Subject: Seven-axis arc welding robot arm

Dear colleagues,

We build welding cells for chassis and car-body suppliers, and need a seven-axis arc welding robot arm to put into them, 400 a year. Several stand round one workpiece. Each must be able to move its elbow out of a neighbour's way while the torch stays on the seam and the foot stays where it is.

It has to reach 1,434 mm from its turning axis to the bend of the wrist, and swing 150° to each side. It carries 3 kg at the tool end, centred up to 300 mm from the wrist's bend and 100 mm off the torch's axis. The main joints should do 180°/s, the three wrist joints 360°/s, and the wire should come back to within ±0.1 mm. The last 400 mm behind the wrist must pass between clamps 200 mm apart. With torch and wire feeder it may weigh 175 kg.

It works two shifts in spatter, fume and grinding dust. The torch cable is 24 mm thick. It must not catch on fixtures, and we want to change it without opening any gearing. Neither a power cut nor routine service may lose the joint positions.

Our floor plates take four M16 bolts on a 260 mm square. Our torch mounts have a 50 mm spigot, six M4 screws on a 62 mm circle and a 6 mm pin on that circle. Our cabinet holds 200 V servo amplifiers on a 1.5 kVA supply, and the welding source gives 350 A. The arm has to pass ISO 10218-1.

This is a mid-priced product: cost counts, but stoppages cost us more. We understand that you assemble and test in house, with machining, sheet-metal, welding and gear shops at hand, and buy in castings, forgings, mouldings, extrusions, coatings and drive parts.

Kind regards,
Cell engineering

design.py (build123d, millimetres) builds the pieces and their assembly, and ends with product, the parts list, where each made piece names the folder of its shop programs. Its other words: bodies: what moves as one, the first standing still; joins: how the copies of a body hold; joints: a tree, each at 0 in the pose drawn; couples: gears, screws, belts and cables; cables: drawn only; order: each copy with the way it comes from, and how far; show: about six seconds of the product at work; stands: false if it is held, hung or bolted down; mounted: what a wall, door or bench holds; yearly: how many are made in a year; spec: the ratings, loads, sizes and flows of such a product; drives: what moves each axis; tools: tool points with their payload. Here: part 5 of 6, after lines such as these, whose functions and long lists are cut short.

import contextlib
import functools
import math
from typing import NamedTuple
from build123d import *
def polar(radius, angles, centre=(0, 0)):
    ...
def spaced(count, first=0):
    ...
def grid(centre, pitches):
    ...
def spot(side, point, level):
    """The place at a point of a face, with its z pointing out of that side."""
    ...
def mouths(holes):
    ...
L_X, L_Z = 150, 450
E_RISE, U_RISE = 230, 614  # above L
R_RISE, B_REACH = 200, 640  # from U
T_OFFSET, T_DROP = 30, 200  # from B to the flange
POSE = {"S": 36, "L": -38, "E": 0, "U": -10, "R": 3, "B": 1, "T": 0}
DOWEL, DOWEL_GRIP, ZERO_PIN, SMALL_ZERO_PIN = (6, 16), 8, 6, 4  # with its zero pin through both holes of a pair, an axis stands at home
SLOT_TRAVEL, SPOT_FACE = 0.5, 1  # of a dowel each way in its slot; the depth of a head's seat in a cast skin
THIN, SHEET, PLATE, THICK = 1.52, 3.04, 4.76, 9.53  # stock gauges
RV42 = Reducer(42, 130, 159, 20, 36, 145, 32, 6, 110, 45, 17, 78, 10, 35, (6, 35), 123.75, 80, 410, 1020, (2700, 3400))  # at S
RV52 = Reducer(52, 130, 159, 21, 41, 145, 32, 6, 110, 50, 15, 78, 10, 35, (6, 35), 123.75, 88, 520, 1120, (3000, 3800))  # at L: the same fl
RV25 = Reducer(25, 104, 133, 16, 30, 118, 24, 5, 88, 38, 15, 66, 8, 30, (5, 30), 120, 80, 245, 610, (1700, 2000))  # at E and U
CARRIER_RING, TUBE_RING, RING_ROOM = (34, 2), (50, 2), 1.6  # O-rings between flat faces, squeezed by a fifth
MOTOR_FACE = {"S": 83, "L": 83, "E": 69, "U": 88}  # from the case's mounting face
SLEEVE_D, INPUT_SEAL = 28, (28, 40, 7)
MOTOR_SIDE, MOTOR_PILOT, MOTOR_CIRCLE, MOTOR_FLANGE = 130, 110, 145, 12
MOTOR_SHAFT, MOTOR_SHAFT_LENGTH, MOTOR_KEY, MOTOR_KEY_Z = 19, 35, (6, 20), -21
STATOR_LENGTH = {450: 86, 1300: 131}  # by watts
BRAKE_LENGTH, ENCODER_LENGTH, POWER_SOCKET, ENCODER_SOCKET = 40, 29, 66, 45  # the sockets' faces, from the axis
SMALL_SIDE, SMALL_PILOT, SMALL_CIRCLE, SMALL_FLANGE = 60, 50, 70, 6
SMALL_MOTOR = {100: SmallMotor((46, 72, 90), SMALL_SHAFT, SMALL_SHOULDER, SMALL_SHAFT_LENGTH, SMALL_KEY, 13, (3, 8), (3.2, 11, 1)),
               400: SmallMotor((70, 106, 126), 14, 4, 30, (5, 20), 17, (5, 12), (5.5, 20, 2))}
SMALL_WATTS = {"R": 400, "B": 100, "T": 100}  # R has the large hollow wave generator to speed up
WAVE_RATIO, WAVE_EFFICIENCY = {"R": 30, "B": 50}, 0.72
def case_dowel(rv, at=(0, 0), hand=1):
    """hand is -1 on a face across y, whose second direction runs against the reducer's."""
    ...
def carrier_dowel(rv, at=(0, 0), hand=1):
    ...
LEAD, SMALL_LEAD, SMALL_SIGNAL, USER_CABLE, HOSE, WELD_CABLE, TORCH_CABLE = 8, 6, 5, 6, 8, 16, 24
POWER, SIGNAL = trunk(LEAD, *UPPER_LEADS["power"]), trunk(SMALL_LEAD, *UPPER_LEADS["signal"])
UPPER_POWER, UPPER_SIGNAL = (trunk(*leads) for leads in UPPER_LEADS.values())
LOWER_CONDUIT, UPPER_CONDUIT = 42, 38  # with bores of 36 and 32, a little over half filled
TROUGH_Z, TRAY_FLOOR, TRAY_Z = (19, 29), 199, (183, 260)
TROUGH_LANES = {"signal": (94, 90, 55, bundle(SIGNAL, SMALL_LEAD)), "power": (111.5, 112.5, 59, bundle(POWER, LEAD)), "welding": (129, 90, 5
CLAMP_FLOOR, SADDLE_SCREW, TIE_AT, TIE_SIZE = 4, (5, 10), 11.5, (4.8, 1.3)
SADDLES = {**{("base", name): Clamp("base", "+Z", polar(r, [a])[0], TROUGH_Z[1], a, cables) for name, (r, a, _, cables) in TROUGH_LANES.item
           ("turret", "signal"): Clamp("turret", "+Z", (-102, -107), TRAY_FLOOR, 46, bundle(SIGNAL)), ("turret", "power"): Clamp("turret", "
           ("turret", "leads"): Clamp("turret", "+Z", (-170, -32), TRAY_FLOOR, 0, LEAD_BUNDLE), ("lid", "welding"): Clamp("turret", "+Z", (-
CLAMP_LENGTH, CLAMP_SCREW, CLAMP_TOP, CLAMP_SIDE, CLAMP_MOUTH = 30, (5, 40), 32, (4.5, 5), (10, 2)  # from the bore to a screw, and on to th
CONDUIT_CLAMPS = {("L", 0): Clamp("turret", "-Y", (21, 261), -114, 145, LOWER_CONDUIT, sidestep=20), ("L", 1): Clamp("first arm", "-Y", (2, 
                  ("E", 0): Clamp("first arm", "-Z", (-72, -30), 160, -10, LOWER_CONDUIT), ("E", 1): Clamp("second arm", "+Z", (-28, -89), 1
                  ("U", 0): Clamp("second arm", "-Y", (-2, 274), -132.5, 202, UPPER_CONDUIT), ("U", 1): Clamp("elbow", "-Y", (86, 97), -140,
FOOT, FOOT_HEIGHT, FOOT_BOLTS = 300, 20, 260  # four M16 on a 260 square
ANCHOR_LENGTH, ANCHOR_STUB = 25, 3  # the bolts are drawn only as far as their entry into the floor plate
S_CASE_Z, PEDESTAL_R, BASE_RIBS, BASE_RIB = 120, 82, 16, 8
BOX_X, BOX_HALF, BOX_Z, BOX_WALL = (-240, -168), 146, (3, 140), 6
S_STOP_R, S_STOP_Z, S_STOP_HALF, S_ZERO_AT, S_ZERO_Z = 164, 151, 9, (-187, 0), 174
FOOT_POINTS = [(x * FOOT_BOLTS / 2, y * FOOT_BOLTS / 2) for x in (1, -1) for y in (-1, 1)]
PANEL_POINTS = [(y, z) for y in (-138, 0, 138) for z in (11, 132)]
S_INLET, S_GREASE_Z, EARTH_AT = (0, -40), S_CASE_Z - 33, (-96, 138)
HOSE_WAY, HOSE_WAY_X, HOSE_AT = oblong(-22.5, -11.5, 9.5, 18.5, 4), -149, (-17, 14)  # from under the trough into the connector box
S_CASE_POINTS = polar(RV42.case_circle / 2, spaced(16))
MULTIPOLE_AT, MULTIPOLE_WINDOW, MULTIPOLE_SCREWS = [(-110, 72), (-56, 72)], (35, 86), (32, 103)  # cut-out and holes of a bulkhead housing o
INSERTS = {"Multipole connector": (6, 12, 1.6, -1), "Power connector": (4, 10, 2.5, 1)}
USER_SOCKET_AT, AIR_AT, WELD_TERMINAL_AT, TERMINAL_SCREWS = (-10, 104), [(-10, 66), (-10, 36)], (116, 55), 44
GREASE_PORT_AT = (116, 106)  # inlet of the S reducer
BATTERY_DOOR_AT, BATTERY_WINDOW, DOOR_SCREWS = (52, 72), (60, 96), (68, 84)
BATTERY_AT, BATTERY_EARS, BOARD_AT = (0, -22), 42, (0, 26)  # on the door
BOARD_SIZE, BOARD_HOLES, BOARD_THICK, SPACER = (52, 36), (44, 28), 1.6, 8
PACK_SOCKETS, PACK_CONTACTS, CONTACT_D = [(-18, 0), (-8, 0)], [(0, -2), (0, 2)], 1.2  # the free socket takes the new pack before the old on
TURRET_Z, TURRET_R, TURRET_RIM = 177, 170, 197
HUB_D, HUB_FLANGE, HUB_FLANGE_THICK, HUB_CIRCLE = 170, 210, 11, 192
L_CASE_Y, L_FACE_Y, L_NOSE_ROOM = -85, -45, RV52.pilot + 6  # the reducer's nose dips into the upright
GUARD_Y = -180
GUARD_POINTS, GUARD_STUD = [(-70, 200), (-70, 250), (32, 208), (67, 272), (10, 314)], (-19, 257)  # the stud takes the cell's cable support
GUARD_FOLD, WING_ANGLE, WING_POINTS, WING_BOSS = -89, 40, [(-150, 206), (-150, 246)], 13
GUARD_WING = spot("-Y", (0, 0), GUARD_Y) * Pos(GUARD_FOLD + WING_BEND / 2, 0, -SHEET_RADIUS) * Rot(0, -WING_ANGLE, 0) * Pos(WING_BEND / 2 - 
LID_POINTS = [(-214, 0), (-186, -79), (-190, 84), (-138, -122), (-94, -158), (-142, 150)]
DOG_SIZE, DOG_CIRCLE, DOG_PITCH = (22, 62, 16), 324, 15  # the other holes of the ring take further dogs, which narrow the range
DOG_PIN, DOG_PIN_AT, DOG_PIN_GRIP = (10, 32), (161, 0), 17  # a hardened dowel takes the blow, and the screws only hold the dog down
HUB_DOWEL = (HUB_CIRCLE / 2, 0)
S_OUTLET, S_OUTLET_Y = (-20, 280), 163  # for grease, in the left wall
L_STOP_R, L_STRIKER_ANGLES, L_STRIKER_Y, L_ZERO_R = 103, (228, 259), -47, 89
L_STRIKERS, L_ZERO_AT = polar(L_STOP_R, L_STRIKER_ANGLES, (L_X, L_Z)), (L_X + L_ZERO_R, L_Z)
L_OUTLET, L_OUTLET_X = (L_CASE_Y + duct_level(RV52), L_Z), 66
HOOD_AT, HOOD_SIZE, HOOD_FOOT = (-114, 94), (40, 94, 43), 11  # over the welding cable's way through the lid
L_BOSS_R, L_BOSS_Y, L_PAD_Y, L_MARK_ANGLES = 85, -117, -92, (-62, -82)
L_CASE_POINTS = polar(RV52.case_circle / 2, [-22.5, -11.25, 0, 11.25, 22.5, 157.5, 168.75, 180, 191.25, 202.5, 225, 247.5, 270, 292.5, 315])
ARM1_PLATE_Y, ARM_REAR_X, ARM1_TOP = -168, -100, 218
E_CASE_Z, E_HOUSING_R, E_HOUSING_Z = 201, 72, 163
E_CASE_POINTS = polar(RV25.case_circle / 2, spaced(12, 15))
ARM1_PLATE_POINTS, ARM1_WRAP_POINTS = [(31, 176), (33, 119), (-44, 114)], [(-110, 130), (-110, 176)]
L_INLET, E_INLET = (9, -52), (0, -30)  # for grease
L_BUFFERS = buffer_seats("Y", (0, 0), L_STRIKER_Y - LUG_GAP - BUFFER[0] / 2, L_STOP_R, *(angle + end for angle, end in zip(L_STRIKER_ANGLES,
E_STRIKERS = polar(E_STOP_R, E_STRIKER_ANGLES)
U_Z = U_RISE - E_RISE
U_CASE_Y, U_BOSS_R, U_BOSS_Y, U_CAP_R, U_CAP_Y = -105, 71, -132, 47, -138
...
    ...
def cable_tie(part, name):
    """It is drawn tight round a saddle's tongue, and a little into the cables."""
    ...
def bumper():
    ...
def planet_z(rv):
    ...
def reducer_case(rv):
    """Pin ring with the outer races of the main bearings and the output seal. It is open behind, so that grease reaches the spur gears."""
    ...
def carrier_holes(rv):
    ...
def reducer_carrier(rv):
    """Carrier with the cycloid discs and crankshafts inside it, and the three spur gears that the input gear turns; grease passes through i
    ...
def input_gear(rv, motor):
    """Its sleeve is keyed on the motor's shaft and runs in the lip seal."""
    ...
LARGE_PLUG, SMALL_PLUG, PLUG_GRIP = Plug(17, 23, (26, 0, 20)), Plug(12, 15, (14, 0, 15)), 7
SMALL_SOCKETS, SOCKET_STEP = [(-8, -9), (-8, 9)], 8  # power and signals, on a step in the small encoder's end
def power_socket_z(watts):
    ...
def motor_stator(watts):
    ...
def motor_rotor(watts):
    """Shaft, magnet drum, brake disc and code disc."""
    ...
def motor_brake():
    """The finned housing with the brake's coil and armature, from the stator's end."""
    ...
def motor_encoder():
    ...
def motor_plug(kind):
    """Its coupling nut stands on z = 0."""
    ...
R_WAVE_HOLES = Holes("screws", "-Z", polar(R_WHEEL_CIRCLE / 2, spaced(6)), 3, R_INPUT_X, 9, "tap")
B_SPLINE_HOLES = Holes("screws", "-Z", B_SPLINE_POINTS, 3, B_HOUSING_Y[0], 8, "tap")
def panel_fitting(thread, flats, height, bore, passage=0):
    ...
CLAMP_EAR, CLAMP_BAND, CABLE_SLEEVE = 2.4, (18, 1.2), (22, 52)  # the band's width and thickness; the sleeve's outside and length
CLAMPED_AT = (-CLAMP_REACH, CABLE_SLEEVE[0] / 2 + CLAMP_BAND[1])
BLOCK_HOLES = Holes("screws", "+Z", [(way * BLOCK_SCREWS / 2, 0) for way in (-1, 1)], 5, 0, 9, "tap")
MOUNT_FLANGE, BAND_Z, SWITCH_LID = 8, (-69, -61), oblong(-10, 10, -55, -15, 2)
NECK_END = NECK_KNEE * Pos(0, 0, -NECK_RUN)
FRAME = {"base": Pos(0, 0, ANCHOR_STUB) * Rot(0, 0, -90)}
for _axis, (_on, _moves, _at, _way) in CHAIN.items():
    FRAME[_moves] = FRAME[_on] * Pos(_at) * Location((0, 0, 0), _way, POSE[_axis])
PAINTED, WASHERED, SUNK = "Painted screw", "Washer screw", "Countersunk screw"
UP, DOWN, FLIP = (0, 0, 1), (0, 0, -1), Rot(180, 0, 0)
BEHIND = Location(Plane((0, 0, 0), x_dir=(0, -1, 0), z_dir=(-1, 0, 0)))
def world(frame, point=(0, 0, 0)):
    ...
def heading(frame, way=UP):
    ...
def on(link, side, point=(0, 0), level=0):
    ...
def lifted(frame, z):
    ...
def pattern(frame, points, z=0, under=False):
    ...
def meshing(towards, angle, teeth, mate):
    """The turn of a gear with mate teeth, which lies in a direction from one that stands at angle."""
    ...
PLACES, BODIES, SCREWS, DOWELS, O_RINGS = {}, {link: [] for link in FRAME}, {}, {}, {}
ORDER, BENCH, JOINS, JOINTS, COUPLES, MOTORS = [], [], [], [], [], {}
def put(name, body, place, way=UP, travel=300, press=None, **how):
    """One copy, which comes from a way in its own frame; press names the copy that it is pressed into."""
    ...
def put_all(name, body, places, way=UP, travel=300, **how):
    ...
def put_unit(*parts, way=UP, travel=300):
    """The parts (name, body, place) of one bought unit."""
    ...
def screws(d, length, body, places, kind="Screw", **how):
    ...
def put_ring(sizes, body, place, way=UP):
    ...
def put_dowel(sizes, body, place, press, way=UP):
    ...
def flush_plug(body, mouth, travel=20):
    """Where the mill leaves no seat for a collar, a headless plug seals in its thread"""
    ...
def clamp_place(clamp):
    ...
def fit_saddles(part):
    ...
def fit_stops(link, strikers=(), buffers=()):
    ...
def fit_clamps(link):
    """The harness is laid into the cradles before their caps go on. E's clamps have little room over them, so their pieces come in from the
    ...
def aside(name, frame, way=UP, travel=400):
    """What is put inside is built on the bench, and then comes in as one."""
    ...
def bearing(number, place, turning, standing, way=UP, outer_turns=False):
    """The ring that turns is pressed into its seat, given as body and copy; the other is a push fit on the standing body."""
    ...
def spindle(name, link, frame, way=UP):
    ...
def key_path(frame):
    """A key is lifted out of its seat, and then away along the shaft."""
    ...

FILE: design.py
def keyed_end(body, frame, z=SHAFT_GRIP, like=SMALL_MOTOR[100]):
    put(f"End washer M{like.end_screw[0]}", body, lifted(frame, z))
    screws(*like.end_screw, body, [lifted(frame, z + like.end_washer[2])])


# ---------------------------------------------------------------- S, L, E and U
# reducer, watts, the case's link and place, the carrier's link and place, where the sockets point, where the two leads leave, input gear's screw
MAIN = {"S": (RV42, 450, "base", on("base", "+Z", level=S_CASE_Z), "turret", on("turret", "+Z", level=S_CASE_Z) * Rot(0, 0, HUB_TURN), 180 - HUB_TURN, (0, 90), 80),
        "L": (RV52, 1300, "first arm", on("first arm", "+Y", level=L_CASE_Y), "turret", on("turret", "+Y", (L_X, L_Z), L_CASE_Y), 180, (-90, -90), 80),
        "E": (RV25, 450, "first arm", on("first arm", "+Z", level=E_CASE_Z), "second arm", on("second arm", "+Z", level=E_CASE_Z - E_RISE), 90, (135, 105), 60),
        "U": (RV25, 450, "second arm", on("second arm", "+Y", (0, U_Z), U_CASE_Y), "elbow", on("elbow", "+Y", level=U_CASE_Y), 90, (180, 180), 80)}
HUB = MAIN["S"][5]
POWER_PLUG, ENCODER_PLUG, GEARED = {}, {}, {}


def fit_reducer(axis, way):
    rv, _, case_link, case, carrier_link, carrier, *_ = MAIN[axis]
    with aside(f"{axis} reducer", case, way):
        GEARED[axis] = put_unit((f"Reducer {rv.size} case", case_link, case), (f"Reducer {rv.size} carrier", carrier_link, carrier))
        put_ring(pilot_ring(rv), case_link, lifted(case, -rv.step / 2), DOWN)
        put_ring(CARRIER_RING, carrier_link, lifted(carrier, rv.face + RING_ROOM / 2))
        put_dowel(rv.dowel, case_link, case * Pos(*case_dowel(rv)[0], -DOWEL_GRIP), GEARED[axis][0])
        put_dowel(DOWEL, carrier_link, carrier * Pos(*carrier_dowel(rv)[0], rv.face - DOWEL_GRIP), GEARED[axis][1])
        if axis in "LU":
            put(f"{axis} clamp ring", case_link, case)


def bolt_carrier(axis, housing, collar=0):
    rv, _, _, _, link, carrier, *_ = MAIN[axis]
    screws(rv.bolt, rv.bolt_length, link, pattern(carrier, carrier_holes(rv).points, rv.face + rv.wall), WASHERED)
    put("Input seal", link, lifted(carrier, rv.face + rv.wall + collar) * FLIP, DOWN, press=housing)


def fit_motor(axis):
    rv, watts, _, _, link, carrier, sockets, leads, gear_screw = MAIN[axis]
    rotor, length = f"{axis} rotor", STATOR_LENGTH[watts]
    axle = carrier * Rot(0, 0, sockets)
    face = lifted(axle, MOTOR_FACE[axis])
    with aside(f"{axis} motor", face):
        MOTORS[axis] = put_unit((f"Stator {watts} W", link, face), (f"Rotor {watts} W", rotor, face), (f"Brake {watts} W", link, lifted(face, length)),
                                (f"Encoder {watts} W", link, lifted(face, length + BRAKE_LENGTH)))[:2]
        put("Motor key", rotor, lifted(face, MOTOR_KEY_Z), (1, 0, 0))
        gear = put(f"{axis} input gear", rotor, axle, DOWN)
        screws(5, gear_screw, rotor, [lifted(axle, planet_z(rv)[0]) * FLIP])
    screws(8, 25, link, pattern(face, polar(MOTOR_CIRCLE / 2, spaced(4, 45)), MOTOR_FLANGE))
    POWER_PLUG[axis] = face * Pos(POWER_SOCKET, 0, power_socket_z(watts)) * Rot(0, 90, 0) * Rot(0, 0, leads[0])
    ENCODER_PLUG[axis] = face * Pos(ENCODER_SOCKET, 0, length + BRAKE_LENGTH + 15) * Rot(0, 90, 0) * Rot(0, 0, leads[1])
    put("Power plug", link, POWER_PLUG[axis], travel=20)
    put("Encoder plug", link, ENCODER_PLUG[axis], travel=20)
    spindle(rotor, link, face, DOWN if axis == "U" else UP)
    COUPLES.append({"follows": rotor, "drive": axis, "ratio": -rv.ratio if axis == "L" else rv.ratio, "between": [gear, GEARED[axis][axis != "L"]], "unit": True})


def fit_small_motor(axis, link, face, turn=0):
    """face: its flange, with z along the shaft."""
    rotor, back, watts = f"{axis} rotor", face * FLIP, SMALL_WATTS[axis]
    motor, shaft = SMALL_MOTOR[watts], face * Rot(0, 0, turn)
    MOTORS[axis] = put_unit((f"Stator {watts} W", link, back), (f"Rotor {watts} W", rotor, shaft * FLIP), (f"Brake {watts} W", link, back), (f"Encoder {watts} W", link, back))[:2]
    screws(4, 12 if axis == "R" else 10, link, pattern(back, polar(SMALL_CIRCLE / 2, spaced(4, 45)), SMALL_FLANGE))
    put("R key" if axis == "R" else "Small key", rotor, lifted(shaft, motor.key_at), path=key_path(shaft))
    spindle(rotor, link, face)
    POWER_PLUG[axis], ENCODER_PLUG[axis] = (place * Rot(0, 0, 180) for place in pattern(back, SMALL_SOCKETS, motor.stack[2] - SOCKET_STEP))


def plug_small_motor(axis, link):
    put("Small power plug", link, POWER_PLUG[axis], travel=9)
    put("Small encoder plug", link, ENCODER_PLUG[axis], travel=9)


def fit_base():
    frame = FRAME["base"]
    base = put("Base", "base", frame)
    put("Hose grommet", "base", frame, press=base, path=[[-9 * v for v in heading(frame, (1, 0, 0))], [0, 0, 50], [-110 * v for v in heading(frame, (1, 0, 0))]])
    put("Hose fitting", "base", on("base", "-Z", S_INLET, S_GREASE_Z))
    screws(8, 16, "base", pattern(frame, [EARTH_AT], FOOT_HEIGHT - 1), "Earth screw")
    fit_saddles("base")
    for side, level in (("+Y", S_STOP_HALF), ("-Y", -S_STOP_HALF)):
        put("Stop buffer", "base", on("base", side, (-S_STOP_R, S_STOP_Z), level))
    put_all("Anchor washer", "base", pattern(frame, FOOT_POINTS, FOOT_HEIGHT - 1))
    put_all("Anchor bolt", "base", pattern(frame, FOOT_POINTS, ANCHOR_LENGTH - ANCHOR_STUB))
    fit_reducer("S", UP)
    screws(6, 35, "base", pattern(frame, S_CASE_POINTS, S_CASE_Z + RV42.step))


def fit_turret():
    frame = FRAME["turret"]
    with aside("turret", frame):
        turret = put("Turret", "turret", frame)
        put_dowel(DOWEL, "turret", frame * Pos(*HUB_DOWEL, TURRET_Z - DOWEL_GRIP), turret, DOWN)
        hub = put("S hub", "turret", HUB, DOWN)
        screws(8, 25, "turret", pattern(frame, polar(HUB_CIRCLE / 2, spaced(8, 22.5)), TURRET_Z - HUB_FLANGE_THICK, under=True))
        flush_plug("turret", HUB * mouths(S_HUB_JIG[0])[0], 12)
        put("Hose fitting", "turret", HUB * Pos(*HUB_RISER, HUB_Z[4]), travel=20)
        put("Grease port", "turret", on("turret", "+Y", S_OUTLET, S_OUTLET_Y))
        dog = frame * Pos(S_STOP_R, 0, TURRET_Z - DOG_SIZE[2])
        put_dowel(DOG_PIN, "turret", frame * Pos(*DOG_PIN_AT, TURRET_Z + DOG_PIN_GRIP - DOG_PIN[1]), turret, DOWN)
        put("S dog", "turret", dog, DOWN)
        screws(8, 25, "turret", pattern(dog, DOG_HOLES, DOG_WELL, under=True))
        fit_stops("turret", [on("turret", "-Y", point, L_STRIKER_Y) for point in L_STRIKERS])
        fit_saddles("turret")
    bolt_carrier("S", hub)
    fit_motor("S")
    flush_plug("turret", on("turret", "-X", L_OUTLET, L_OUTLET_X))
    fit_reducer("L", DOWN)
    bolt_carrier("L", turret)
    fit_motor("L")


def fit_lower_arm():
    with aside("first arm", FRAME["first arm"], (0, -1, 0)):
        put("First arm", "first arm", FRAME["first arm"])
        flush_plug("first arm", on("first arm", "-Z", E_INLET, E_HOUSING_Z))
        fit_stops("first arm", pattern(FRAME["first arm"], E_STRIKERS, ARM1_TOP), L_BUFFERS)
    screws(6, 65, "first arm", [on("first arm", "-Y", point, L_BOSS_Y + 0.5) for point in L_CASE_POINTS], PAINTED)
    put("Grease plug M8", "first arm", on("first arm", "-Y", L_INLET, L_BOSS_Y + SPOT_FACE))
    fit_reducer("E", UP)
    screws(5, 30, "first arm", pattern(FRAME["first arm"], E_CASE_POINTS, E_CASE_Z + RV25.step), PAINTED)
    frame = FRAME["second arm"]
    with aside("second arm", frame):
        arm = put("Second arm", "second arm", frame)
        put_dowel(DOWEL, "second arm", frame * Pos(*E_HUB_DOWEL, E_HUB_SEAT - DOWEL_GRIP), arm, DOWN)
        hub = put("E hub", "second arm", MAIN["E"][5], DOWN)
        screws(6, 25, "second arm", pattern(MAIN["E"][5], E_HUB_POINTS, E_HUB_Z[0], under=True))
    bolt_carrier("E", hub, INPUT_SEAL[2])
    fit_motor("E")
    put("Grease plug M8", "second arm", on("second arm", "-Y", U_INLET, U_CAP_Y + SPOT_FACE))
    flush_plug("second arm", on("second arm", "-X", E_OUTLET, E_OUTLET_X))
    fit_stops("second arm", buffers=E_BUFFERS + U_BUFFERS)
    JOINS.append([put("Harness grommet", "second arm", on("second arm", "-Y", level=ARM2_BAY_Y)), arm, "snap"])


# ---------------------------------------------------------------- wrist
WRIST_INPUT = {"B": on("forearm", "-Y", level=INPUT_Y["B"]), "T": on("wrist", "+Y", level=INPUT_Y["T"]) * Rot(0, 0, -90)}
T_SHAFT_PLACE = FRAME["wrist"] * Pos(*T_SHAFT_AT, 0) * Rot(0, 0, 90)

def fit_input(axis, gear, link, housing):
    """An input shaft with the gear on its nose, and its two bearings in their housing, with a seal between them that keeps the grease from the belt."""
    body, frame = f"{axis} input", WRIST_INPUT[axis]
    put("Spacer seal", link, lifted(frame, INPUT_BEARING[2] + (INPUT_BEARING_GAP + SPACER_SEAL[2]) / 2) * FLIP, DOWN, press=housing)
    with aside(f"{axis} input shaft", frame, DOWN):
        shaft = put("Input shaft", body, frame)
        GEARED[axis] = put(gear, body, frame, DOWN)
        put("Cross pin", body, lifted(frame, CROSS_PIN_AT), (1, 0, 0), press=shaft)
        bearing(6900, frame, (body, shaft), link)
        put("Input spacer", body, lifted(frame, INPUT_BEARING[2]))
    bearing(6900, lifted(frame, INPUT_SPAN - INPUT_BEARING[2]), (body, shaft), link)
    spindle(body, link, frame)


def fit_wrist():
    frame, flange = FRAME["wrist"], FRAME["flange"]
    wrist, centre = put("Wrist body", "wrist", frame), frame * Pos(*T_AT, 0)
    put("Upper flange seal", "wrist", lifted(centre, WRIST_NECK - 2) * FLIP, press=wrist)
    with aside("T shaft", frame, DOWN):
        shaft = put("T shaft", "T shaft", T_SHAFT_PLACE)
        bearing(6801, lifted(T_SHAFT_PLACE, PINION_BEARING_Z), ("T shaft", shaft), "wrist")
        put("Wave washer", "wrist", lifted(T_SHAFT_PLACE, PINION_BEARING_Z + PINION_BEARING[2]))
    bearing(6800, lifted(T_SHAFT_PLACE, BEVEL_BEARING_Z), ("T shaft", shaft), "wrist")
    put("Bevel shim", "T shaft", lifted(T_SHAFT_PLACE, BEVEL_HUB_Z))
    put("Small key", "T shaft", lifted(T_SHAFT_PLACE, T_KEY_AT), path=key_path(T_SHAFT_PLACE))
    bevel = put("Bevel wheel", "T shaft", T_SHAFT_PLACE * FLIP, DOWN)
    keyed_end("T shaft", T_SHAFT_PLACE, BEVEL_TOP_Z)
    put("Grease plug M6", "wrist", on("wrist", "+Y", level=B_REDUCER_Y[0] + 7), travel=20)
    screws(4, 6, "wrist", [on("wrist", "-Y", FOOT_SCREW, FOOT_Y)], PAINTED)
    put("T shim", "wrist", lifted(frame, WRIST_FOOT - THIN), DOWN)
    with aside("tool flange", frame, DOWN):
        retainer = put("T retainer", "wrist", centre)
        put("Lower flange seal", "wrist", lifted(centre, RETAINER_Z[2] - T_LOWER_SEAL[2]), DOWN, press=retainer)
        hub = put("Tool flange", "flange", flange, DOWN)
        bearing("RA6008", lifted(centre, T_BEARING_Z), ("flange", hub), "wrist")
        put("T clamp ring", "wrist", lifted(centre, T_HUB_Z))
        screws(3, 8, "wrist", pattern(centre, T_RING_POINTS, T_HUB_Z + T_RING_THICK))
        in_mesh, pitch = meshing(math.degrees(math.atan2(-T_SHAFT_Y, T_OFFSET)), 90, *T_TEETH), 360 / T_TEETH[1]
        mesh = centre * Rot(0, 0, in_mesh - pitch * round((in_mesh + SETTING_ANGLE) / pitch))  # the setting hole lies under the grease outlet
        wheel = put("T wheel", "flange", mesh, press=hub)
        for turn in spaced(SCISSOR_SPRINGS):
            put("Scissor spring", "flange", mesh * Rot(0, 0, turn) * Pos(SCISSOR_R, -SPRING_FITTED / 2, T_SPLIT_Z) * Rot(-90, 0, 0), (0, -1, 0))
        put("T scissor wheel", "flange", mesh, turn={"at": world(mesh), "axis": heading(mesh), "angle": round(SCISSOR_WIND, 1)})
        put("Cross pin", "flange", mesh * Pos(*SCISSOR_PIN[0], T_SPLIT_Z) * Rot(0, -90, 0), (1, 0, 0), press=wheel)
        put("Circlip", "flange", lifted(mesh, CIRCLIP_Z))
    screws(4, 25, "wrist", pattern(centre, RETAINER_POINTS, RETAINER_Z[0], under=True))
    put("Grease plug M6", "wrist", frame * Pos(*T_OUTLET, T_OUTLET_Z))
    flexspline, _ = put_unit(("B flexspline", "wrist", on("wrist", "+Y")), ("B circular spline", "forearm", on("forearm", "+Y")), way=DOWN)
    screws(3, 16, "wrist", [on("wrist", "-Y", point, B_REDUCER_Y[1]) for point in B_CASE_POINTS])
    spindle("T shaft", "wrist", T_SHAFT_PLACE, DOWN)
    COUPLES.append({"follows": "T shaft", "drive": "T", "ratio": -T_TEETH[1] / T_TEETH[0], "between": [shaft, wheel]})
    return bevel, flexspline


def fit_belt_drive(axis, side, way):
    body, frame, face = f"{axis} input", WRIST_INPUT[axis], on("forearm", side, (WRIST_MOTOR_X[axis], WRIST_MOTOR_Z), WRIST_MOTOR_Y[axis])
    with aside(f"{axis} motor", face):
        put("Motor plate", "forearm", face)
        fit_small_motor(axis, "forearm", face)
        pulley = put("Motor pulley", f"{axis} rotor", face)
        keyed_end(f"{axis} rotor", face)
    put("Small key", body, lifted(frame, INPUT_KEY_AT), path=key_path(frame))
    band = put(f"{axis} belt", "forearm", on("forearm", "-Y", level=WRIST_MOTOR_Y[axis] + way * BELT_PLANE), (0, 0, -way))
    driven = put(f"{axis} pulley", body, frame)
    keyed_end(body, frame, INPUT_GRIP)
    screws(4, 12, "forearm", pattern(face, MOTOR_PLATE_POINTS, PLATE), WASHERED)
    plug_small_motor(axis, "forearm")
    COUPLES.append({"follows": f"{axis} rotor", "drive": body, "between": [pulley, driven], "belt": band})


def fit_forearm():
    frame = FRAME["forearm"]
    put("Forearm", "forearm", frame)
    with aside("wrist", frame, (1, 0, 0)):
        bevel, flexspline = fit_wrist()
    housing = WRIST_INPUT["B"]
    with aside("B housing", housing):
        fit_input("B", "B wave generator", "forearm", put("B housing", "forearm", housing))
    screws(4, 12, "forearm", pattern(housing, polar(B_HOUSING_CIRCLE / 2, spaced(4, 45)), B_HOUSING_Z[2]))
    screws(3, 20, "forearm", pattern(housing, B_SPLINE_HOLES.points, B_HOUSING_Z[2]))
    put("Grease plug M6", "forearm", housing * Pos(*B_OUTLET, B_HOUSING_Z[2]))
    journal_place = on("wrist", "+Y", level=INPUT_Y["T"])
    with aside("trunnion", journal_place):
        trunnion = put("Trunnion", "wrist", journal_place)
        bearing(6808, lifted(journal_place, TRUNNION_Z[1]), ("wrist", trunnion), "forearm", DOWN)
        fit_input("T", "Bevel pinion", "wrist", trunnion)
    screws(3, 20, "wrist", pattern(journal_place, TRUNNION_POINTS, TRUNNION_END - TRUNNION_WELL))
    cap = FRAME["wrist"] * Pos(*T_SHAFT_AT, WRIST_TOP)  # it goes on once the bevel gears' play is measured and their shim is chosen
    put("Bevel cap", "wrist", cap)
    screws(4, 12, "wrist", pattern(cap, [(-CAP_SCREWS, 0), (CAP_SCREWS, 0)], PLATE), PAINTED)
    put("Grease plug M6", "wrist", lifted(cap, PLATE))
    COUPLES.append({"follows": "B input", "drive": "B", "ratio": -WAVE_RATIO["B"], "between": [GEARED["B"], flexspline], "unit": True})
    COUPLES.append({"follows": "T input", "drive": "T shaft", "ratio": -BEVEL_TEETH[1] / BEVEL_TEETH[0], "between": [GEARED["T"], bevel]})
    fit_belt_drive("B", "-Y", -1)
    fit_belt_drive("T", "+Y", 1)
    for side, way, name, face, end_r in (("-Y", -1, "Right cover", NEAR_Y, NEAR_END_R), ("+Y", 1, "Left cover", FAR_Y, FAR_END_R)):
        put(name, "forearm", frame * Pos(0, face, 0), (0, way, 0))
        screws(4, 12, "forearm", [on("forearm", side, point, face + way * COVER_LIP) for point in cover_points(end_r)], PAINTED)


# ---------------------------------------------------------------- elbow and R
R_LINE, R_OUTPUT = on("elbow", "+X", R_AT), on("forearm", "+X", level=-B_REACH)
BLOCK = FRAME["elbow"] * Pos(R_MOTOR_X - BLOCK_BACK, 0, BLOCK_TOP)
VALVE = on("elbow", "-X", (VALVE_AT[0] - 1, VALVE_AT[1]), ELBOW_X[0])


def fit_upper_arm():
    frame = FRAME["elbow"]
    with aside("elbow", frame, (0, 1, 0)):
        elbow = put("Elbow housing", "elbow", frame)
        fit_reducer("U", DOWN)
        bolt_carrier("U", elbow)
        put_dowel(R_STOP_PIN, "elbow", R_LINE * Pos(*R_STOP_DOWEL[0], R_FACE_X - 10), elbow)
        with aside("R seal ring", R_LINE):
            seal_ring = put("R seal ring", "elbow", lifted(R_LINE, R_FACE_X))
            put("R seal", "elbow", lifted(R_LINE, R_FACE_X + SEAL_RING_THICK) * FLIP, DOWN, press=seal_ring)
        screws(4, 20, "elbow", pattern(R_LINE, SEAL_RING_POINTS, R_FACE_X + SEAL_RING_THICK), PAINTED)
        put("R stop", "elbow", lifted(R_LINE, R_FACE_X + SEAL_RING_THICK))
        screws(5, 35, "elbow", pattern(R_LINE, R_STOP_POINTS, R_FACE_X + SEAL_RING_THICK + R_STOP_THICK - R_STOP_WELL), PAINTED)
        fit_stops("elbow", [on("elbow", "-Y", point, U_STRIKER_Y) for point in U_STRIKERS])
        flush_plug("elbow", on("elbow", "-X", U_OUTLET, U_OUTLET_X))
        put("Grease plug M10", "elbow", on("elbow", "+X", R_PLUG, R_PLUG_X - SPOT_FACE))
    screws(5, 55, "second arm", [on("second arm", "-Y", point, U_BOSS_Y + 0.5) for point in U_CASE_POINTS], PAINTED)
    # the wave generator is pressed into its bearing while the gear room is open for an anvil; the rest of the reducer then slides over it
    seat = lifted(R_LINE, GEAR_ROOM_X)
    inner_ring, _ = put_unit(("Bearing 6813 inner ring", "R input", seat), ("Bearing 6813 outer ring", "elbow", seat), way=DOWN)
    wave = put("R wave generator", "R input", R_LINE, press=inner_ring)
    with aside("forearm", R_LINE):
        fit_forearm()
        put("Guide tube", "forearm", lifted(R_OUTPUT, R_FLANGE_X + 2), DOWN)
        put_ring(TUBE_RING, "forearm", lifted(R_OUTPUT, R_FLANGE_X + 2 + RING_ROOM / 2), DOWN)
        with aside("R reducer", R_LINE, DOWN):
            flexspline, _ = put_unit(("R flexspline", "forearm", R_OUTPUT), ("R circular spline", "elbow", R_LINE))
            put_dowel(DOWEL, "forearm", R_OUTPUT * Pos(*R_FLANGE_DOWEL[0], R_FLANGE_X - DOWEL_GRIP), flexspline)
            put_dowel(DOWEL, "elbow", R_LINE * Pos(*R_SPLINE_DOWEL[0], R_WALL_X - DOWEL_GRIP), None, DOWN)  # captive between the two blind seats
        screws(5, 50, "forearm", pattern(R_OUTPUT, polar(R_OUTER_CIRCLE / 2, spaced(8)), R_OUTER_X, under=True))
    put("R bearing plate", "elbow", lifted(R_LINE, GEAR_ROOM_X - SHEET), DOWN)
    screws(6, 30, "elbow", pattern(R_LINE, R_SPLINE_POINTS, GEAR_ROOM_X - SHEET, under=True))
    wheel = put("R wheel", "R input", R_LINE, DOWN)
    screws(3, 20, "R input", pattern(R_LINE, R_WAVE_HOLES.points, R_GEAR_X[0], under=True))
    pin, idler_turn = on("elbow", "+X", R_IDLER_AT), meshing(R_MOTOR_ANGLE, 0, R_TEETH[2], R_TEETH[1])
    put_dowel(IDLER_PIN, "elbow", lifted(pin, IDLER_PIN_X), elbow, DOWN)
    put("Input spacer", "elbow", lifted(pin, IDLER_X + INPUT_SPAN), DOWN)
    with aside("R idler", pin, DOWN):
        idler = put("R idler", "R idler", pin * Rot(0, 0, idler_turn))
        bearing(6900, lifted(pin, IDLER_X), ("R idler", idler), "elbow", DOWN, outer_turns=True)
        put("Input spacer", "elbow", lifted(pin, IDLER_X + INPUT_BEARING[2]))
        bearing(6900, lifted(pin, IDLER_X + INPUT_SPAN - INPUT_BEARING[2]), ("R idler", idler), "elbow", outer_turns=True)
    put("Input spacer", "elbow", lifted(pin, ELBOW_X[0]), DOWN)
    for point in GEAR_COVER_PINS:
        put_dowel((4, 16), "elbow", on("elbow", "-X", point, ELBOW_X[0] + 7), elbow)
    with aside("gear cover", R_LINE, DOWN):
        cover = put("Gear cover", "elbow", on("elbow", "+X", level=R_MOTOR_X))
        put("Tube seal", "elbow", lifted(R_LINE, ELBOW_X[0] - TUBE_SEAL[2]), press=cover)
        face, turn = on("elbow", "+X", R_MOTOR_AT, R_MOTOR_X), meshing(R_MOTOR_ANGLE, idler_turn, R_TEETH[1], R_TEETH[0])
        put("Pinion seal", "elbow", lifted(face, THICK - PINION_SEAL[2]), press=cover)
        fit_small_motor("R", "elbow", face, turn)
        pinion = put("R pinion", "R rotor", face * Rot(0, 0, turn))
        keyed_end("R rotor", face, R_HUB_Z[1], R_MOTOR)
        put("Grease plug M10", "elbow", on("elbow", "-X", R_OUTLET, R_MOTOR_X))
    plug_small_motor("R", "elbow")
    put("Feeder bracket", "elbow", frame * Pos(R_MOTOR_X, 0, 0) * BEHIND)
    screws(4, 25, "elbow", [on("elbow", "-X", point, R_MOTOR_X - PLATE) for point in GEAR_COVER_POINTS[:2]])
    screws(4, 20, "elbow", [on("elbow", "-X", point, R_MOTOR_X) for point in GEAR_COVER_POINTS[2:]])
    fit_motor("U")
    put("Wire feeder", "elbow", BLOCK, (-1, 0, 0))
    screws(5, 12, "elbow", pattern(BLOCK, BLOCK_HOLES.points, PLATE))
    put("Harness coupling", "elbow", frame, (0, -1, 0))
    screws(4, 12, "elbow", [on("elbow", "-Y", point, WING_Y - 4) for point in COUPLING_POINTS])
    for link in ("turret", "first arm", "second arm", "elbow"):
        fit_clamps(link)
    put("Cable cover", "elbow", frame, (0, -1, 0))
    screws(5, 12, "elbow", [on("elbow", "-Y", point, WING_Y - CABLE_COVER_EAR + SPOT_FACE) for point in CABLE_COVER_POINTS], PAINTED)
    put("Gas valve", "elbow", VALVE)
    screws(4, 12, "elbow", pattern(VALVE, [(1, way * VALVE_SCREWS / 2) for way in (-1, 1)], 4))
    spindle("R input", "elbow", lifted(R_LINE, R_WALL_X))
    spindle("R idler", "elbow", lifted(pin, R_GEAR_X[0]))
    COUPLES.append({"follows": "R input", "drive": "R", "ratio": -WAVE_RATIO["R"], "between": [wave, flexspline], "unit": True})
    COUPLES.append({"follows": "R idler", "drive": "R input", "ratio": -R_TEETH[2] / R_TEETH[1], "between": [idler, wheel]})
    COUPLES.append({"follows": "R rotor", "drive": "R idler", "ratio": -R_TEETH[1] / R_TEETH[0], "between": [pinion, idler]})


# ---------------------------------------------------------------- guards, panel and torch
PANEL = FRAME["base"] * Pos(BOX_X[0], 0, 0) * BEHIND
DOOR = PANEL * Pos(*BATTERY_DOOR_AT, PLATE)
BOARD = DOOR * Pos(*BOARD_AT, SHEET - SPACER - 2) * Rot(0, 180, 0)
CLAMPS = {arm: on(arm, "-Y", CLAMP_AT[arm], face - SHEET) for arm, face in (("first arm", ARM1_PLATE_Y), ("second arm", ARM2_PLATE_Y))}
TOOL = lifted(FRAME["flange"], -T_DROP)


HOOD = FRAME["turret"] * Pos(*HOOD_AT, TRAY_Z[1] + PLATE + HOOD_SIZE[2] - THIN)
HOOD_FLAP = HOOD * Pos(0, -HOOD_SIZE[1] / 2 - FLAP_GAP - HOOD_RADIUS, THIN + 1 - HOOD_SIZE[2] + HOOD_HOLE_Z) * Rot(90, 0, 0)


def fit_guards():
    frame = FRAME["turret"]
    lid = lifted(frame, TRAY_Z[1])
    with aside("tray lid", lid, travel=130):
        plate = put("Tray lid", "turret", lid)
        # the grommets are pushed over the sheet's edge, and hold by their lips
        JOINS.extend([put(name, "turret", lid, way), plate, "snap"] for name, way in (("Lid grommet", UP), ("Edge grommet", (1, 0, 0))))
    screws(5, 12, "turret", pattern(lid, LID_POINTS, PLATE), PAINTED)
    fit_saddles("lid")
    with aside("cable hood", HOOD, travel=130):
        plate = put("Cable hood", "turret", HOOD)
        JOINS.append([put("Hood grommet", "turret", HOOD_FLAP), plate, "snap"])
    screws(4, 6, "turret", pattern(lid, HOOD_POINTS, PLATE + THIN), PAINTED)
    guard = on("turret", "-Y", level=GUARD_Y)
    with aside("turret guard", guard, travel=300):
        put("Turret guard", "turret", guard)
        screws(8, 12, "turret", pattern(guard, [GUARD_STUD], SHEET), PAINTED)
        put("Stud nut", "turret", guard * Pos(*GUARD_STUD) * FLIP, travel=20)
    screws(6, 12, "turret", pattern(guard, GUARD_POINTS, SHEET), PAINTED)
    screws(6, 12, "turret", pattern(frame * GUARD_WING, WING_POINTS, SHEET), PAINTED)
    for arm, face, points, wrap_points in (("first arm", ARM1_PLATE_Y, ARM1_PLATE_POINTS, ARM1_WRAP_POINTS), ("second arm", ARM2_PLATE_Y, ARM2_PLATE_POINTS, ARM2_WRAP_POINTS)):
        with aside(f"{arm} plate", CLAMPS[arm], travel=300):
            put(f"{arm.capitalize()} plate", arm, on(arm, "-Y", level=face))
            clamp = put("Cable clamp", arm, CLAMPS[arm])
            JOINS.append([put("Cable sleeve", arm, CLAMPS[arm] * spot("+Y", CLAMPED_AT, 0), travel=60), clamp, "clamp"])
            screws(5, 12, arm, [lifted(CLAMPS[arm], CLAMP_EAR)])
            put("Clamp nut", arm, lifted(CLAMPS[arm], -SHEET) * FLIP, travel=20)
        screws(6, 12, arm, [on(arm, "-Y", point, face - SHEET) for point in points], PAINTED)
        screws(6, 12, arm, [on(arm, "-X", point, ARM_REAR_X - SHEET) for point in wrap_points], PAINTED)


def fit_panel():
    with aside("connector panel", PANEL):
        put("Connector panel", "base", PANEL)
        for name, place in zip(INSERTS, pattern(PANEL, MULTIPOLE_AT, PLATE)):
            put(name, "base", place)
        screws(4, 10, "base", pattern(PANEL, MULTIPOLE_POINTS, PLATE + 4))
        put("User socket", "base", PANEL * Pos(*USER_SOCKET_AT, PLATE))
        put_all("Air inlet", "base", pattern(PANEL, AIR_AT, PLATE))
        put("Grease port", "base", PANEL * Pos(*GREASE_PORT_AT, PLATE))
        put("Welding terminal", "base", PANEL * Pos(*WELD_TERMINAL_AT, PLATE))
        screws(4, 10, "base", pattern(PANEL, TERMINAL_POINTS, PLATE + 5))
    screws(5, 12, "base", pattern(PANEL, PANEL_POINTS, PLATE), PAINTED)
    with aside("battery door", DOOR):
        door = put("Battery door", "base", DOOR)
        for place in pattern(DOOR, BOARD_POINTS, SHEET, under=True):
            put("Standoff", "base", place, DOWN, press=door)
        board = put("Battery board", "base", BOARD)
        for place in pattern(BOARD, PACK_SOCKETS, BOARD_THICK):
            put("Battery socket", "base", place, press=board)
        screws(3, 8, "base", pattern(BOARD, grid((0, 0), BOARD_HOLES), BOARD_THICK))
        put("Battery", "base", DOOR * Pos(*BATTERY_AT, 0) * Rot(0, 180, 0))
        screws(3, 5, "base", pattern(DOOR, BATTERY_POINTS, -2, under=True))
    screws(4, 8, "base", pattern(DOOR, grid((0, 0), DOOR_SCREWS), SHEET), PAINTED)


def fit_torch():
    put_dowel((6, 10), "flange", TOOL * Pos(*TOOL_PIN, -5), "Tool flange-1", DOWN)
    mount, *_ = put_unit(*((name, "flange", TOOL) for name in ("Torch mount", "Torch sleeve", "Torch socket")), way=DOWN)
    screws(4, 16, "flange", pattern(TOOL, TOOL_POINTS, -MOUNT_FLANGE, under=True))
    boot = put("Torch boot", "flange", TOOL, DOWN)
    JOINS.extend([[put("Boot band", "flange", TOOL, DOWN), boot, "clamp"], [boot, mount, "clamp"]])
    put_unit(("Torch neck", "flange", TOOL), ("Neck nut", "flange", TOOL), *((name, "flange", TOOL * NECK_END) for name in ("Torch insulator", "Gas diffuser", "Contact tip", "Gas nozzle")), way=DOWN)


for _stage in (fit_base, fit_turret, fit_lower_arm, fit_upper_arm, fit_guards, fit_panel, fit_torch):
    _stage()


# ================================================================ cables
def via(link, *points, shift=(0, 0, 0)):
    return [(link, Vector(world(FRAME[link], Vector(point) + shift)), None) for point in points]


def outlet(link, frame, point=(0, 0, 0), way=UP):
    """A cable's end, with the way in which it leaves its plug."""
    return [(link, Vector(world(frame, point)), Vector(heading(frame, way)))]


def plug(link, frame, kind=LARGE_PLUG):
    return outlet(link, frame, kind.outlet, (1, 0, 0))


def tied(part, name, k=0):
    """A cable's run over its saddle; k is its place in the bundle."""
    clamp = SADDLES[part, name]
    u, v, _ = clamp.holds[k]
    return [stop for y in (TIE_AT + 3, -TIE_AT - 3) for stop in outlet(clamp.link, clamp_place(clamp), (u, y, CLAMP_FLOOR + v), (0, -1, 0))]


def clamped(axis, end):
    """A conduit's run through its clamp."""
    clamp = CONDUIT_CLAMPS[axis, end]
    return [stop for y in (CLAMP_LENGTH / 2, -CLAMP_LENGTH / 2) for stop in outlet(clamp.link, clamp_place(clamp), (0, y, CLAMP_FLOOR + clamp.holds / 2), (0, -1, 0))]


def directed(route):
    """A point that has no way of its own takes that of the arc through it and its neighbours."""
    stops = []
    for k, (link, point, way) in enumerate(route):
        before, after = point - route[max(k - 1, 0)][1], route[min(k + 1, len(route) - 1)][1] - point
        along = before + after if 0 in (before.length, after.length) else before / before.length ** 2 + after / after.length ** 2
        stops.append((link, point, (along if way is None else way * math.copysign(1, way.dot(along))).normalized()))
    return stops


def cable(d, route, finish="black rubber"):
    return {"d": d, "finish": finish, "through": [[link, [round(v, 2) for v in point], [round(v, 4) for v in way]] for link, point, way in directed(route)]}


def trough(name, k, end):
    """The rolling loop round the pedestal: from the saddle along the floor, up in a U, and back to an angle of the turret.
    The U travels half as far as S, and stays between the loop's two ends over the whole range."""
    lane, start, bend, cables = TROUGH_LANES[name]
    (u, v, _), turn = cables[k], 5
    radius, floor, bend = lane + u, TROUGH_Z[1] + v, bend - v + cables[0][1]
    lead = math.degrees(1.04 * bend / radius)
    lower = [(a, floor, 0) for a in range(round(start) - 36, turn + 10, -22)]
    roll = [(turn - lead * math.sin(t), floor + bend - bend * math.cos(t), t) for t in (n * math.pi / 4 for n in range(5))]
    upper = [(a, floor + 2 * bend, math.pi) for a in range(end, turn - POSE["S"] + 10, -22)][::-1]
    return tied("base", name, k) + [stop for link, run in (("base", lower + roll), ("turret", upper)) for a, z, slope in run
                                    for stop in outlet(link, FRAME[link] * Rot(0, 0, a), (radius, 0, z), (0, -math.cos(slope), math.sin(slope)))]

# Each joint's loop lies in a corrugated conduit of highly flexible polyurethane, slit lengthwise, which is drawn as a plain cable
# L's bows past the axis, so that it still has slack where its clamps are furthest apart; E's dips under the sweep of the elbow's bracket
LOOPS = {"L": clamped("L", 0) + via("turret", (64, -141, 307), (100, -145, 330), (129, -148, 360), (148, -148, 405), (143, -145, 452)) + clamped("L", 1),
         "E": clamped("E", 0) + via("first arm", (-84, 44, 140), (-94, 112, 176), (-101, 154, 263)) + via("second arm", (-95, 124, 120), (-82, 71, 157), (-64, -20, 178)) + clamped("E", 1),
         "U": clamped("U", 0) + via("second arm", (-29, -158, 327), (-56, -163, 364), (-81, -166, 405), (-78, -167, 452), (-42, -167, 484))
         + via("elbow", (-12, -166, 104), (28, -164, 101)) + clamped("U", 1)}


def inside(axis, u, v=0):
    """A run in a loop's conduit, u to one side of its middle and v square to that. In U's the cables twist until they lie side by side across the bend."""
    stops, side = directed(LOOPS[axis]), Vector(heading(FRAME["second arm"], (1, 0, 0) if axis == "E" else (0, 1, 0)))
    run = []
    for k, (link, point, way) in enumerate(stops):
        a = (side - way * way.dot(side)).normalized()
        turn = 90 * (axis == "U") * min(1, max(0, (6 - k) / 5))
        run.append((link, point + (a * u + a.cross(way) * v).rotate(Axis((0, 0, 0), way), turn), way))
    return run


def into_coupling(u, v=0):
    link, point, way = inside("U", u, v)[-1]
    return [(link, point + way * (COUPLING_X - CONDUIT_CLAMPS["U", 1].at[0] - CLAMP_LENGTH / 2), way)]


def from_cover(k, *points):
    """The leads that leave the connectors under the cable cover, side by side."""
    row, column = divmod(k, 4)
    return via("elbow", (COUPLING_X, -178, 139), (66, -177, 138), shift=(0, 9 * column, -8 * row)) + via("elbow", *points)


def to_wrist(k, y, *points):
    """Through the guide tube, under the torch cable."""
    z = -12 if abs(y) > 6 else -16
    return (from_cover(k, (36, -112 + 7 * (k % 4), 128), (22, -40 + y, 148), (36, y - 6, R_RISE + z - 8), (64, y, R_RISE + z))
            + via("forearm", (-476, y, z), (-456, y * 0.8, z - 2), *points))


def multipole_back(k, u=0, v=0):
    return outlet("base", PANEL, (MULTIPOLE_AT[k][0] + u, MULTIPOLE_AT[k][1] + v, PLATE - 16), DOWN)


CLAMPED = {arm: [stop for way in (-1, 1) for stop in outlet(arm, place, (CLAMPED_AT[0], way * CABLE_SLEEVE[1] / 2, CLAMPED_AT[1]), (0, 1, 0))] for arm, place in CLAMPS.items()}
LEAD_TIE = on("elbow", "+Z", (10, 165), -42) * Rot(-10, 0, 0)
ABREAST, UPPER_ABREAST, HOSE_GROOVE = (POWER + SIGNAL) / 4, (UPPER_POWER + UPPER_SIGNAL) / 4, 11  # from a conduit's middle
SIGNAL_WAY = (via("base", (-137, 62, 92), (-91, 58, 73), (-59, 77, 51)) + trough("signal", 0, 140) + via("turret", (-106, 19, 154), (-130, -29, 190)) + tied("turret", "signal")
              + via("turret", (-82, -125, 211)) + inside("L", ABREAST) + via("first arm", (-15, -124, 122), (-42, -96, 137)) + inside("E", ABREAST)[:-1])
UPPER_SIGNAL_WAY = inside("E", ABREAST)[-2:] + via("second arm", (6, -133, 214)) + inside("U", -UPPER_ABREAST) + into_coupling(-UPPER_ABREAST)
CABLES = [
    # the two trunks, as far as E's upper clamp, and on from there; the splices are not drawn
    cable(POWER, multipole_back(1, 0, -12) + via("base", (-179, 52, 53), (-109, 67, 52)) + trough("power", 0, 140)
          + via("turret", (-117, 22, 176), (-142, -34, 207), (-144, -69, 210)) + tied("turret", "power") + via("turret", (-38, -158, 213))
          + inside("L", -ABREAST) + via("first arm", (-26, -133, 137), (-48, -113, 146)) + inside("E", -ABREAST)[:-1]),
    cable(SIGNAL, multipole_back(0, 0, 12) + via("base", (-170, 81, 92)) + SIGNAL_WAY),
    cable(UPPER_POWER, inside("E", -ABREAST)[-2:] + via("second arm", (-3, -144, 223)) + inside("U", UPPER_ABREAST) + into_coupling(UPPER_ABREAST)),
    cable(UPPER_SIGNAL, UPPER_SIGNAL_WAY),
    *(cable(CONDUIT_CLAMPS[axis, 0].holds, loop) for axis, loop in LOOPS.items()),
    # motor leads: those of S and L come from the connectors; those of E branch from the trunks inside the clamp, which holds the splices still
    cable(LEAD, multipole_back(1, 5, 8) + via("base", (-159, 43, 79), (-110, 55, 67)) + trough("power", 2, 104) + via("turret", (-83, 80, 136), (-120, 41, 163), (-143, 23, 197))
          + tied("turret", "leads", 0) + via("turret", (-149, -81, 221), (-103, -75, 219), (-87, -32, 209), (-86, -16, 215)) + plug("turret", POWER_PLUG["S"])),
    cable(LEAD, multipole_back(1, -5, 8) + via("base", (-160, 55, 72), (-105, 66, 73)) + trough("power", 1, 104) + via("turret", (-90, 85, 146), (-115, 60, 177), (-145, 34, 204))
          + tied("turret", "leads", 3) + via("turret", (-156, -84, 230), (-133, -76, 249), (-112, -1, 257), (-107, 23, 272), (-79, 43, 342), (-6, 82, 348), (51, 104, 383)) + plug("turret", POWER_PLUG["L"])),
    cable(SMALL_LEAD, multipole_back(0, 4, 28) + via("base", (-184, 87, 102), (-137, 57, 102), (-84, 54, 86), (-47, 77, 62)) + trough("signal", 2, 104) + via("turret", (-74, 67, 130), (-118, 33, 151), (-137, 20, 202))
          + tied("turret", "leads", 1) + via("turret", (-143, -78, 235), (-130, -76, 241), (-104, 5, 260), (-121, -49, 339), (-99, -59, 346)) + plug("turret", ENCODER_PLUG["S"])),
    cable(SMALL_LEAD, multipole_back(0, -4, 28) + via("base", (-186, 95, 100), (-127, 62, 108), (-89, 60, 94), (-50, 84, 62)) + trough("signal", 1, 104) + via("turret", (-79, 74, 129), (-119, 50, 151), (-140, 29, 205))
          + tied("turret", "leads", 2) + via("turret", (-158, -76, 233), (-116, -53, 250), (-99, -1, 256), (-94, 31, 297), (-65, 61, 337), (24, 108, 352), (71, 161, 380)) + plug("turret", ENCODER_PLUG["L"])),
    cable(LEAD, inside("E", 3, -11)[-2:] + via("second arm", (9, -110, 216), (37, -105, 196), (28, -84, 151), (-24, -78, 132), (-74, -44, 130), (-76, 30, 133), (-49, 77, 143)) + plug("second arm", POWER_PLUG["E"])),
    cable(SMALL_LEAD, inside("E", 11, -10)[-2:] + via("second arm", (8, -104, 209), (28, -101, 191), (20, -80, 156), (-24, -74, 141), (-71, -43, 137), (-60, 32, 136), (-41, 63, 187)) + plug("second arm", ENCODER_PLUG["E"])),
    cable(LEAD, from_cover(3, (42, -100, 104), (34, -20, 84), (32, 84, 72), (26, 146, 32), (19, 164, -6)) + outlet("elbow", LEAD_TIE, (SMALL_LEAD / 2, 0, 0)) + via("elbow", (8, 130, -84)) + plug("elbow", POWER_PLUG["U"])),
    cable(SMALL_LEAD, from_cover(2, (32, -104, 104), (24, -20, 84), (20, 80, 72), (16, 146, 34), (11, 166, -6)) + outlet("elbow", LEAD_TIE, (-LEAD / 2, 0, 0)) + plug("elbow", ENCODER_PLUG["U"])),
    cable(2, [stop for angle in range(90, 451, 90) for stop in outlet("elbow", LEAD_TIE * Rot(0, 0, angle), (8 if angle % 180 == 0 else 6.5, 0, 0), (0, 1, 0))], "white plastic"),  # a tie binds the two
    cable(SMALL_LEAD, from_cover(7, (30, -110, 116), (-40, -30, 122)) + plug("elbow", POWER_PLUG["R"], SMALL_PLUG)),
    cable(SMALL_SIGNAL, from_cover(6, (22, -114, 110), (-46, -34, 108)) + plug("elbow", ENCODER_PLUG["R"], SMALL_PLUG)),
    cable(SMALL_LEAD, to_wrist(0, -11, (-440, -14, -34)) + plug("forearm", POWER_PLUG["T"], SMALL_PLUG)),
    cable(SMALL_SIGNAL, to_wrist(1, 11, (-439, 6, -36), (-434, -16, -58)) + plug("forearm", ENCODER_PLUG["T"], SMALL_PLUG)),
    cable(SMALL_LEAD, to_wrist(4, -3.5, (-436, -20, -28), (-408, -34, -27), (-372, -33, -30), (-354, -12, -44), (-352, 22, -60)) + plug("forearm", POWER_PLUG["B"], SMALL_PLUG)),
    cable(SMALL_SIGNAL, to_wrist(5, 3.5, (-436, -14, -32), (-408, -33, -33), (-372, -33, -36), (-354, -12, -38), (-352, 22, -44)) + plug("forearm", ENCODER_PLUG["B"], SMALL_PLUG)),
    # grease for S: in from the panel under the pedestal, and out from the hub to the turret's left wall
    cable(6, outlet("base", on("base", "-Z", S_INLET, S_GREASE_Z), (0, 0, 16))
          + via("base", (-10, -30, 34), (-50, -4, 14), (-86, -1, 12), (-116, -10, 13), (HOSE_WAY_X + 10, *HOSE_AT), (HOSE_WAY_X - 4, *HOSE_AT), (-182, -22, 30), (-190, -50, 76), (-198, -94, 102))
          + outlet("base", PANEL, (*GREASE_PORT_AT, PLATE - 10), DOWN), "white plastic"),
    cable(6, outlet("turret", HUB, (*HUB_RISER, HUB_Z[4] + 16)) + via("turret", (-6, 96, 264)) + outlet("turret", on("turret", "+Y", S_OUTLET, S_OUTLET_Y), (0, 0, -10), DOWN), "white plastic"),
    # user air as far as the coupling, and so the user's cable, inside the signal trunk; the battery's lead joins the encoders' pairs in the connector
    cable(HOSE, outlet("base", PANEL, (*AIR_AT[1], PLATE - 10), DOWN) + via("base", (-180, 13, 43), (-137, 33, 53), (-97, 79, 67), (-52, 113, 55)) + trough("welding", 2, 104)
          + via("turret", (-96, 74, 119), (-128, 32, 144), (-137, 4, 201), (-131, -50, 234)) + tied("turret", "power", 1) + via("turret", (-61, -145, 218))
          + inside("L", 0, HOSE_GROOVE) + via("first arm", (-2, -130, 128), (-42, -100, 148)) + inside("E", 0, HOSE_GROOVE) + via("second arm", (7, -156, 225))
          + inside("U", 0, -HOSE_GROOVE) + into_coupling(0, -HOSE_GROOVE)),
    cable(USER_CABLE, outlet("base", PANEL, (*USER_SOCKET_AT, PLATE - 10), DOWN) + via("base", (-196, 22, 102), (-168, 50, 94)) + SIGNAL_WAY + UPPER_SIGNAL_WAY[1:]),
    cable(3, outlet("base", BOARD, (18, 0, BOARD_THICK)) + via("base", (-204, -28, 112), (-201, 50, 121), (-209, 103, 109)) + multipole_back(0, 0, 33)),
    *(cable(1.5, outlet("base", DOOR, (BATTERY_AT[0] + 18, BATTERY_AT[1] + y, -17), DOWN) + via("base", (-214, -70, 74 + y)) + outlet("base", BOARD, (-18, y, 8)), finish) for y, finish in ((-2, "red plastic"), (2, "black plastic"))),
    cable(SMALL_SIGNAL, via("elbow", (COUPLING_X, -184, 147), (78, -185, 146), (54, -184, 146)) + outlet("elbow", VALVE, (-40, 52, 30), (0, 1, 0))),
    cable(SMALL_LEAD, via("elbow", (COUPLING_X, -150, 147), (64, -148, 147), (22, -140, 154), (4, -132, 182)) + outlet("elbow", BLOCK, (2, -110, -36), (0, -1, 0))),
    # welding current, shielding gas, and the torch cable that carries both with the wire
    cable(WELD_CABLE, outlet("base", PANEL, (*WELD_TERMINAL_AT, PLATE - 18), DOWN) + via("base", (-185, -92, 53), (-164, -52, 48), (-132, 2, 42), (-112, 68, 37), (-63, 114, 39)) + trough("welding", 0, 96)
          + via("turret", (-62, 111, 148), (-97, 87, 181), (-113, 89, 234), (-114, 77, 267)) + outlet("turret", HOOD_FLAP) + via("turret", (-123, -8, 280)) + tied("lid", "welding") + via("turret", (-119, -153, 278), (-68, -198, 274), (-14, -202, 274), (62, -204, 308), (124, -204, 372), (142, -196, 444))
          + CLAMPED["first arm"] + via("first arm", (-26, -187, 174), (-66, -185, 178), (-106, -156, 158), (-122, -90, 164), (-128, -16, 198))
          + via("second arm", (-140, -6, 44), (-132, -72, 122), (-113, -146, 166), (-101, -176, 160), (-70, -200, 152), (-25, -206, 165)) + CLAMPED["second arm"]
          + via("second arm", (-6, -200, 300), (-27, -202, 384), (-62, -200, 470), (-129, -200, 550), (-196, -178, 620), (-244, -132, 664), (-240, -76, 660), (-186, -48, 614))
          + via("elbow", (-116, -35, 191)) + outlet("elbow", BLOCK, (-BLOCK_SIZE[0] / 2, 0, -48), (-1, 0, 0))),
    cable(HOSE, outlet("base", PANEL, (*AIR_AT[0], PLATE - 10), DOWN) + via("base", (-180, 17, 63), (-139, 41, 62), (-102, 85, 69), (-54, 120, 59)) + trough("welding", 1, 104)
          + via("turret", (-106, 78, 111), (-122, 24, 137), (-144, -5, 204), (-140, -44, 229)) + tied("turret", "power", 2) + via("turret", (-49, -152, 227))
          + inside("L", 0, -HOSE_GROOVE) + via("first arm", (-21, -133, 111), (-57, -98, 125), (-87, -76, 133), (-125, -67, 153), (-159, -110, 229))
          + via("second arm", (-222, -142, 96), (-277, -150, 210), (-277, -150, 311), (-223, -150, 399), (-146, -150, 457))
          + via("elbow", (-77, -142, 108), (-30, -160, 162), (6, -177, 217)) + outlet("elbow", VALVE, (-46, -40, 37), (0, 0.6, 0.8))),
    cable(HOSE, outlet("elbow", VALVE, (-46, -56, -8), DOWN) + via("elbow", (113, -162, 272), (99, -112, 293), (33, -93, 278), (-6, -62, 245)) + outlet("elbow", BLOCK, (-14, -18, -8), (0, -1, 0.15))),
    # it bows up in the open fork and rounds the outside of the wrist, which is the slack for the wrist stretched out
    cable(TORCH_CABLE, outlet("elbow", BLOCK, (BLOCK_SIZE[0] / 2 + 10, 0, FEED_LINE), (1, 0, 0)) + via("elbow", (110, 0, R_RISE + 8)) + via("forearm", (-420, 0, 7), (-280, 0, 18), (-130, 0, 40))
          + via("wrist", (-24, 0, 26), (24, 0, -44), (T_OFFSET, 0, -130)) + outlet("flange", TOOL, (0, 0, -50))),
]


def copies(name, piece):
    return [place * piece for place in PLACES[name]]


if __name__ == "__main__":
    assembly = Compound(children=[
        *copies("Base", make_base()),  # Base
        *copies("Hose grommet", hose_grommet()),  # Hose grommet
        *copies("Hose fitting", panel_fitting(10, 13, 16, 6, 4)),  # Hose fitting
        *copies("Cable saddle", cable_saddle()),  # Cable saddle
        *copies("Cable tie 14", cable_tie("turret", "leads")),  # Cable tie 14
        *copies("Cable tie 16", cable_tie("lid", "welding")),  # Cable tie 16
        *copies("Cable tie 22", cable_tie("base", "signal")),  # Cable tie 22
        *copies("Cable tie 23", cable_tie("base", "welding")),  # Cable tie 23
        *copies("Cable tie 25", cable_tie("base", "power")),  # Cable tie 25
        *copies("Stop buffer", bumper()),  # Stop buffer
        *copies("Anchor washer", washer(17, 30, 3)),  # Anchor washer
        *copies("Anchor bolt", anchor_bolt()),  # Anchor bolt
        *copies("Reducer 42 case", reducer_case(RV42)),  # Reducer 42 case
        *copies("Reducer 42 carrier", reducer_carrier(RV42)),  # Reducer 42 carrier
        *copies("O-ring 126x2.5", o_ring(126, 2.5)),  # O-ring 126x2.5
        *copies("O-ring 34x2", o_ring(34, 2)),  # O-ring 34x2
        *copies("Turret", make_turret()),  # Turret
        *copies("S hub", make_s_hub()),  # S hub
        *copies("S dog", make_s_dog()),  # S dog
        *copies("Grease plug M10", grease_plug(10)),  # Grease plug M10
        *copies("Conduit clamp 42", conduit_clamp(LOWER_CONDUIT)),  # Conduit clamp 42
        *copies("Conduit cap 42", conduit_cap(LOWER_CONDUIT)),  # Conduit cap 42
        *copies("Input seal", lip_seal(INPUT_SEAL)),  # Input seal
        *copies("Stator 450 W", motor_stator(450)),  # Stator 450 W
        *copies("Rotor 450 W", motor_rotor(450)),  # Rotor 450 W
        *copies("Brake 450 W", motor_brake()),  # Brake 450 W
        *copies("Encoder 450 W", motor_encoder()),  # Encoder 450 W
        *copies("Motor key", parallel_key(MOTOR_SHAFT, MOTOR_KEY)),  # Motor key
        *copies("S input gear", input_gear(RV42, MOTOR_FACE["S"])),  # S input gear
        *copies("Power plug", motor_plug(LARGE_PLUG)),  # Power plug
        *copies("Encoder plug", motor_plug(LARGE_PLUG)),  # Encoder plug
        *copies("Reducer 52 case", reducer_case(RV52)),  # Reducer 52 case
        *copies("Reducer 52 carrier", reducer_carrier(RV52)),  # Reducer 52 carrier
        *copies("L clamp ring", make_l_clamp_ring()),  # L clamp ring
        *copies("Stator 1300 W", motor_stator(1300)),  # Stator 1300 W
        *copies("Rotor 1300 W", motor_rotor(1300)),  # Rotor 1300 W
        *copies("Brake 1300 W", motor_brake()),  # Brake 1300 W
        *copies("Encoder 1300 W", motor_encoder()),  # Encoder 1300 W
        *copies("L input gear", input_gear(RV52, MOTOR_FACE["L"])),  # L input gear
        *copies("First arm", make_first_arm()),  # First arm
        *copies("Flush plug", set_screw(8, 8)),  # Flush plug
        *copies("Grease plug M8", grease_plug(8)),  # Grease plug M8
        *copies("Reducer 25 case", reducer_case(RV25)),  # Reducer 25 case
        *copies("Reducer 25 carrier", reducer_carrier(RV25)),  # Reducer 25 carrier
        *copies("O-ring 100x2.5", o_ring(100, 2.5)),  # O-ring 100x2.5
        *copies("Second arm", make_second_arm()),  # Second arm
        *copies("E hub", make_e_hub()),  # E hub
        *copies("E input gear", input_gear(RV25, MOTOR_FACE["E"])),  # E input gear
        *copies("Harness grommet", grommet(HARNESS_WAY, ARM2_BAY_Y - CHANNEL_FLOOR)),  # Harness grommet
        *copies("Conduit clamp 38", conduit_clamp(UPPER_CONDUIT)),  # Conduit clamp 38
        *copies("Conduit cap 38", conduit_cap(UPPER_CONDUIT)),  # Conduit cap 38
        *copies("Elbow housing", make_elbow_housing()),  # Elbow housing
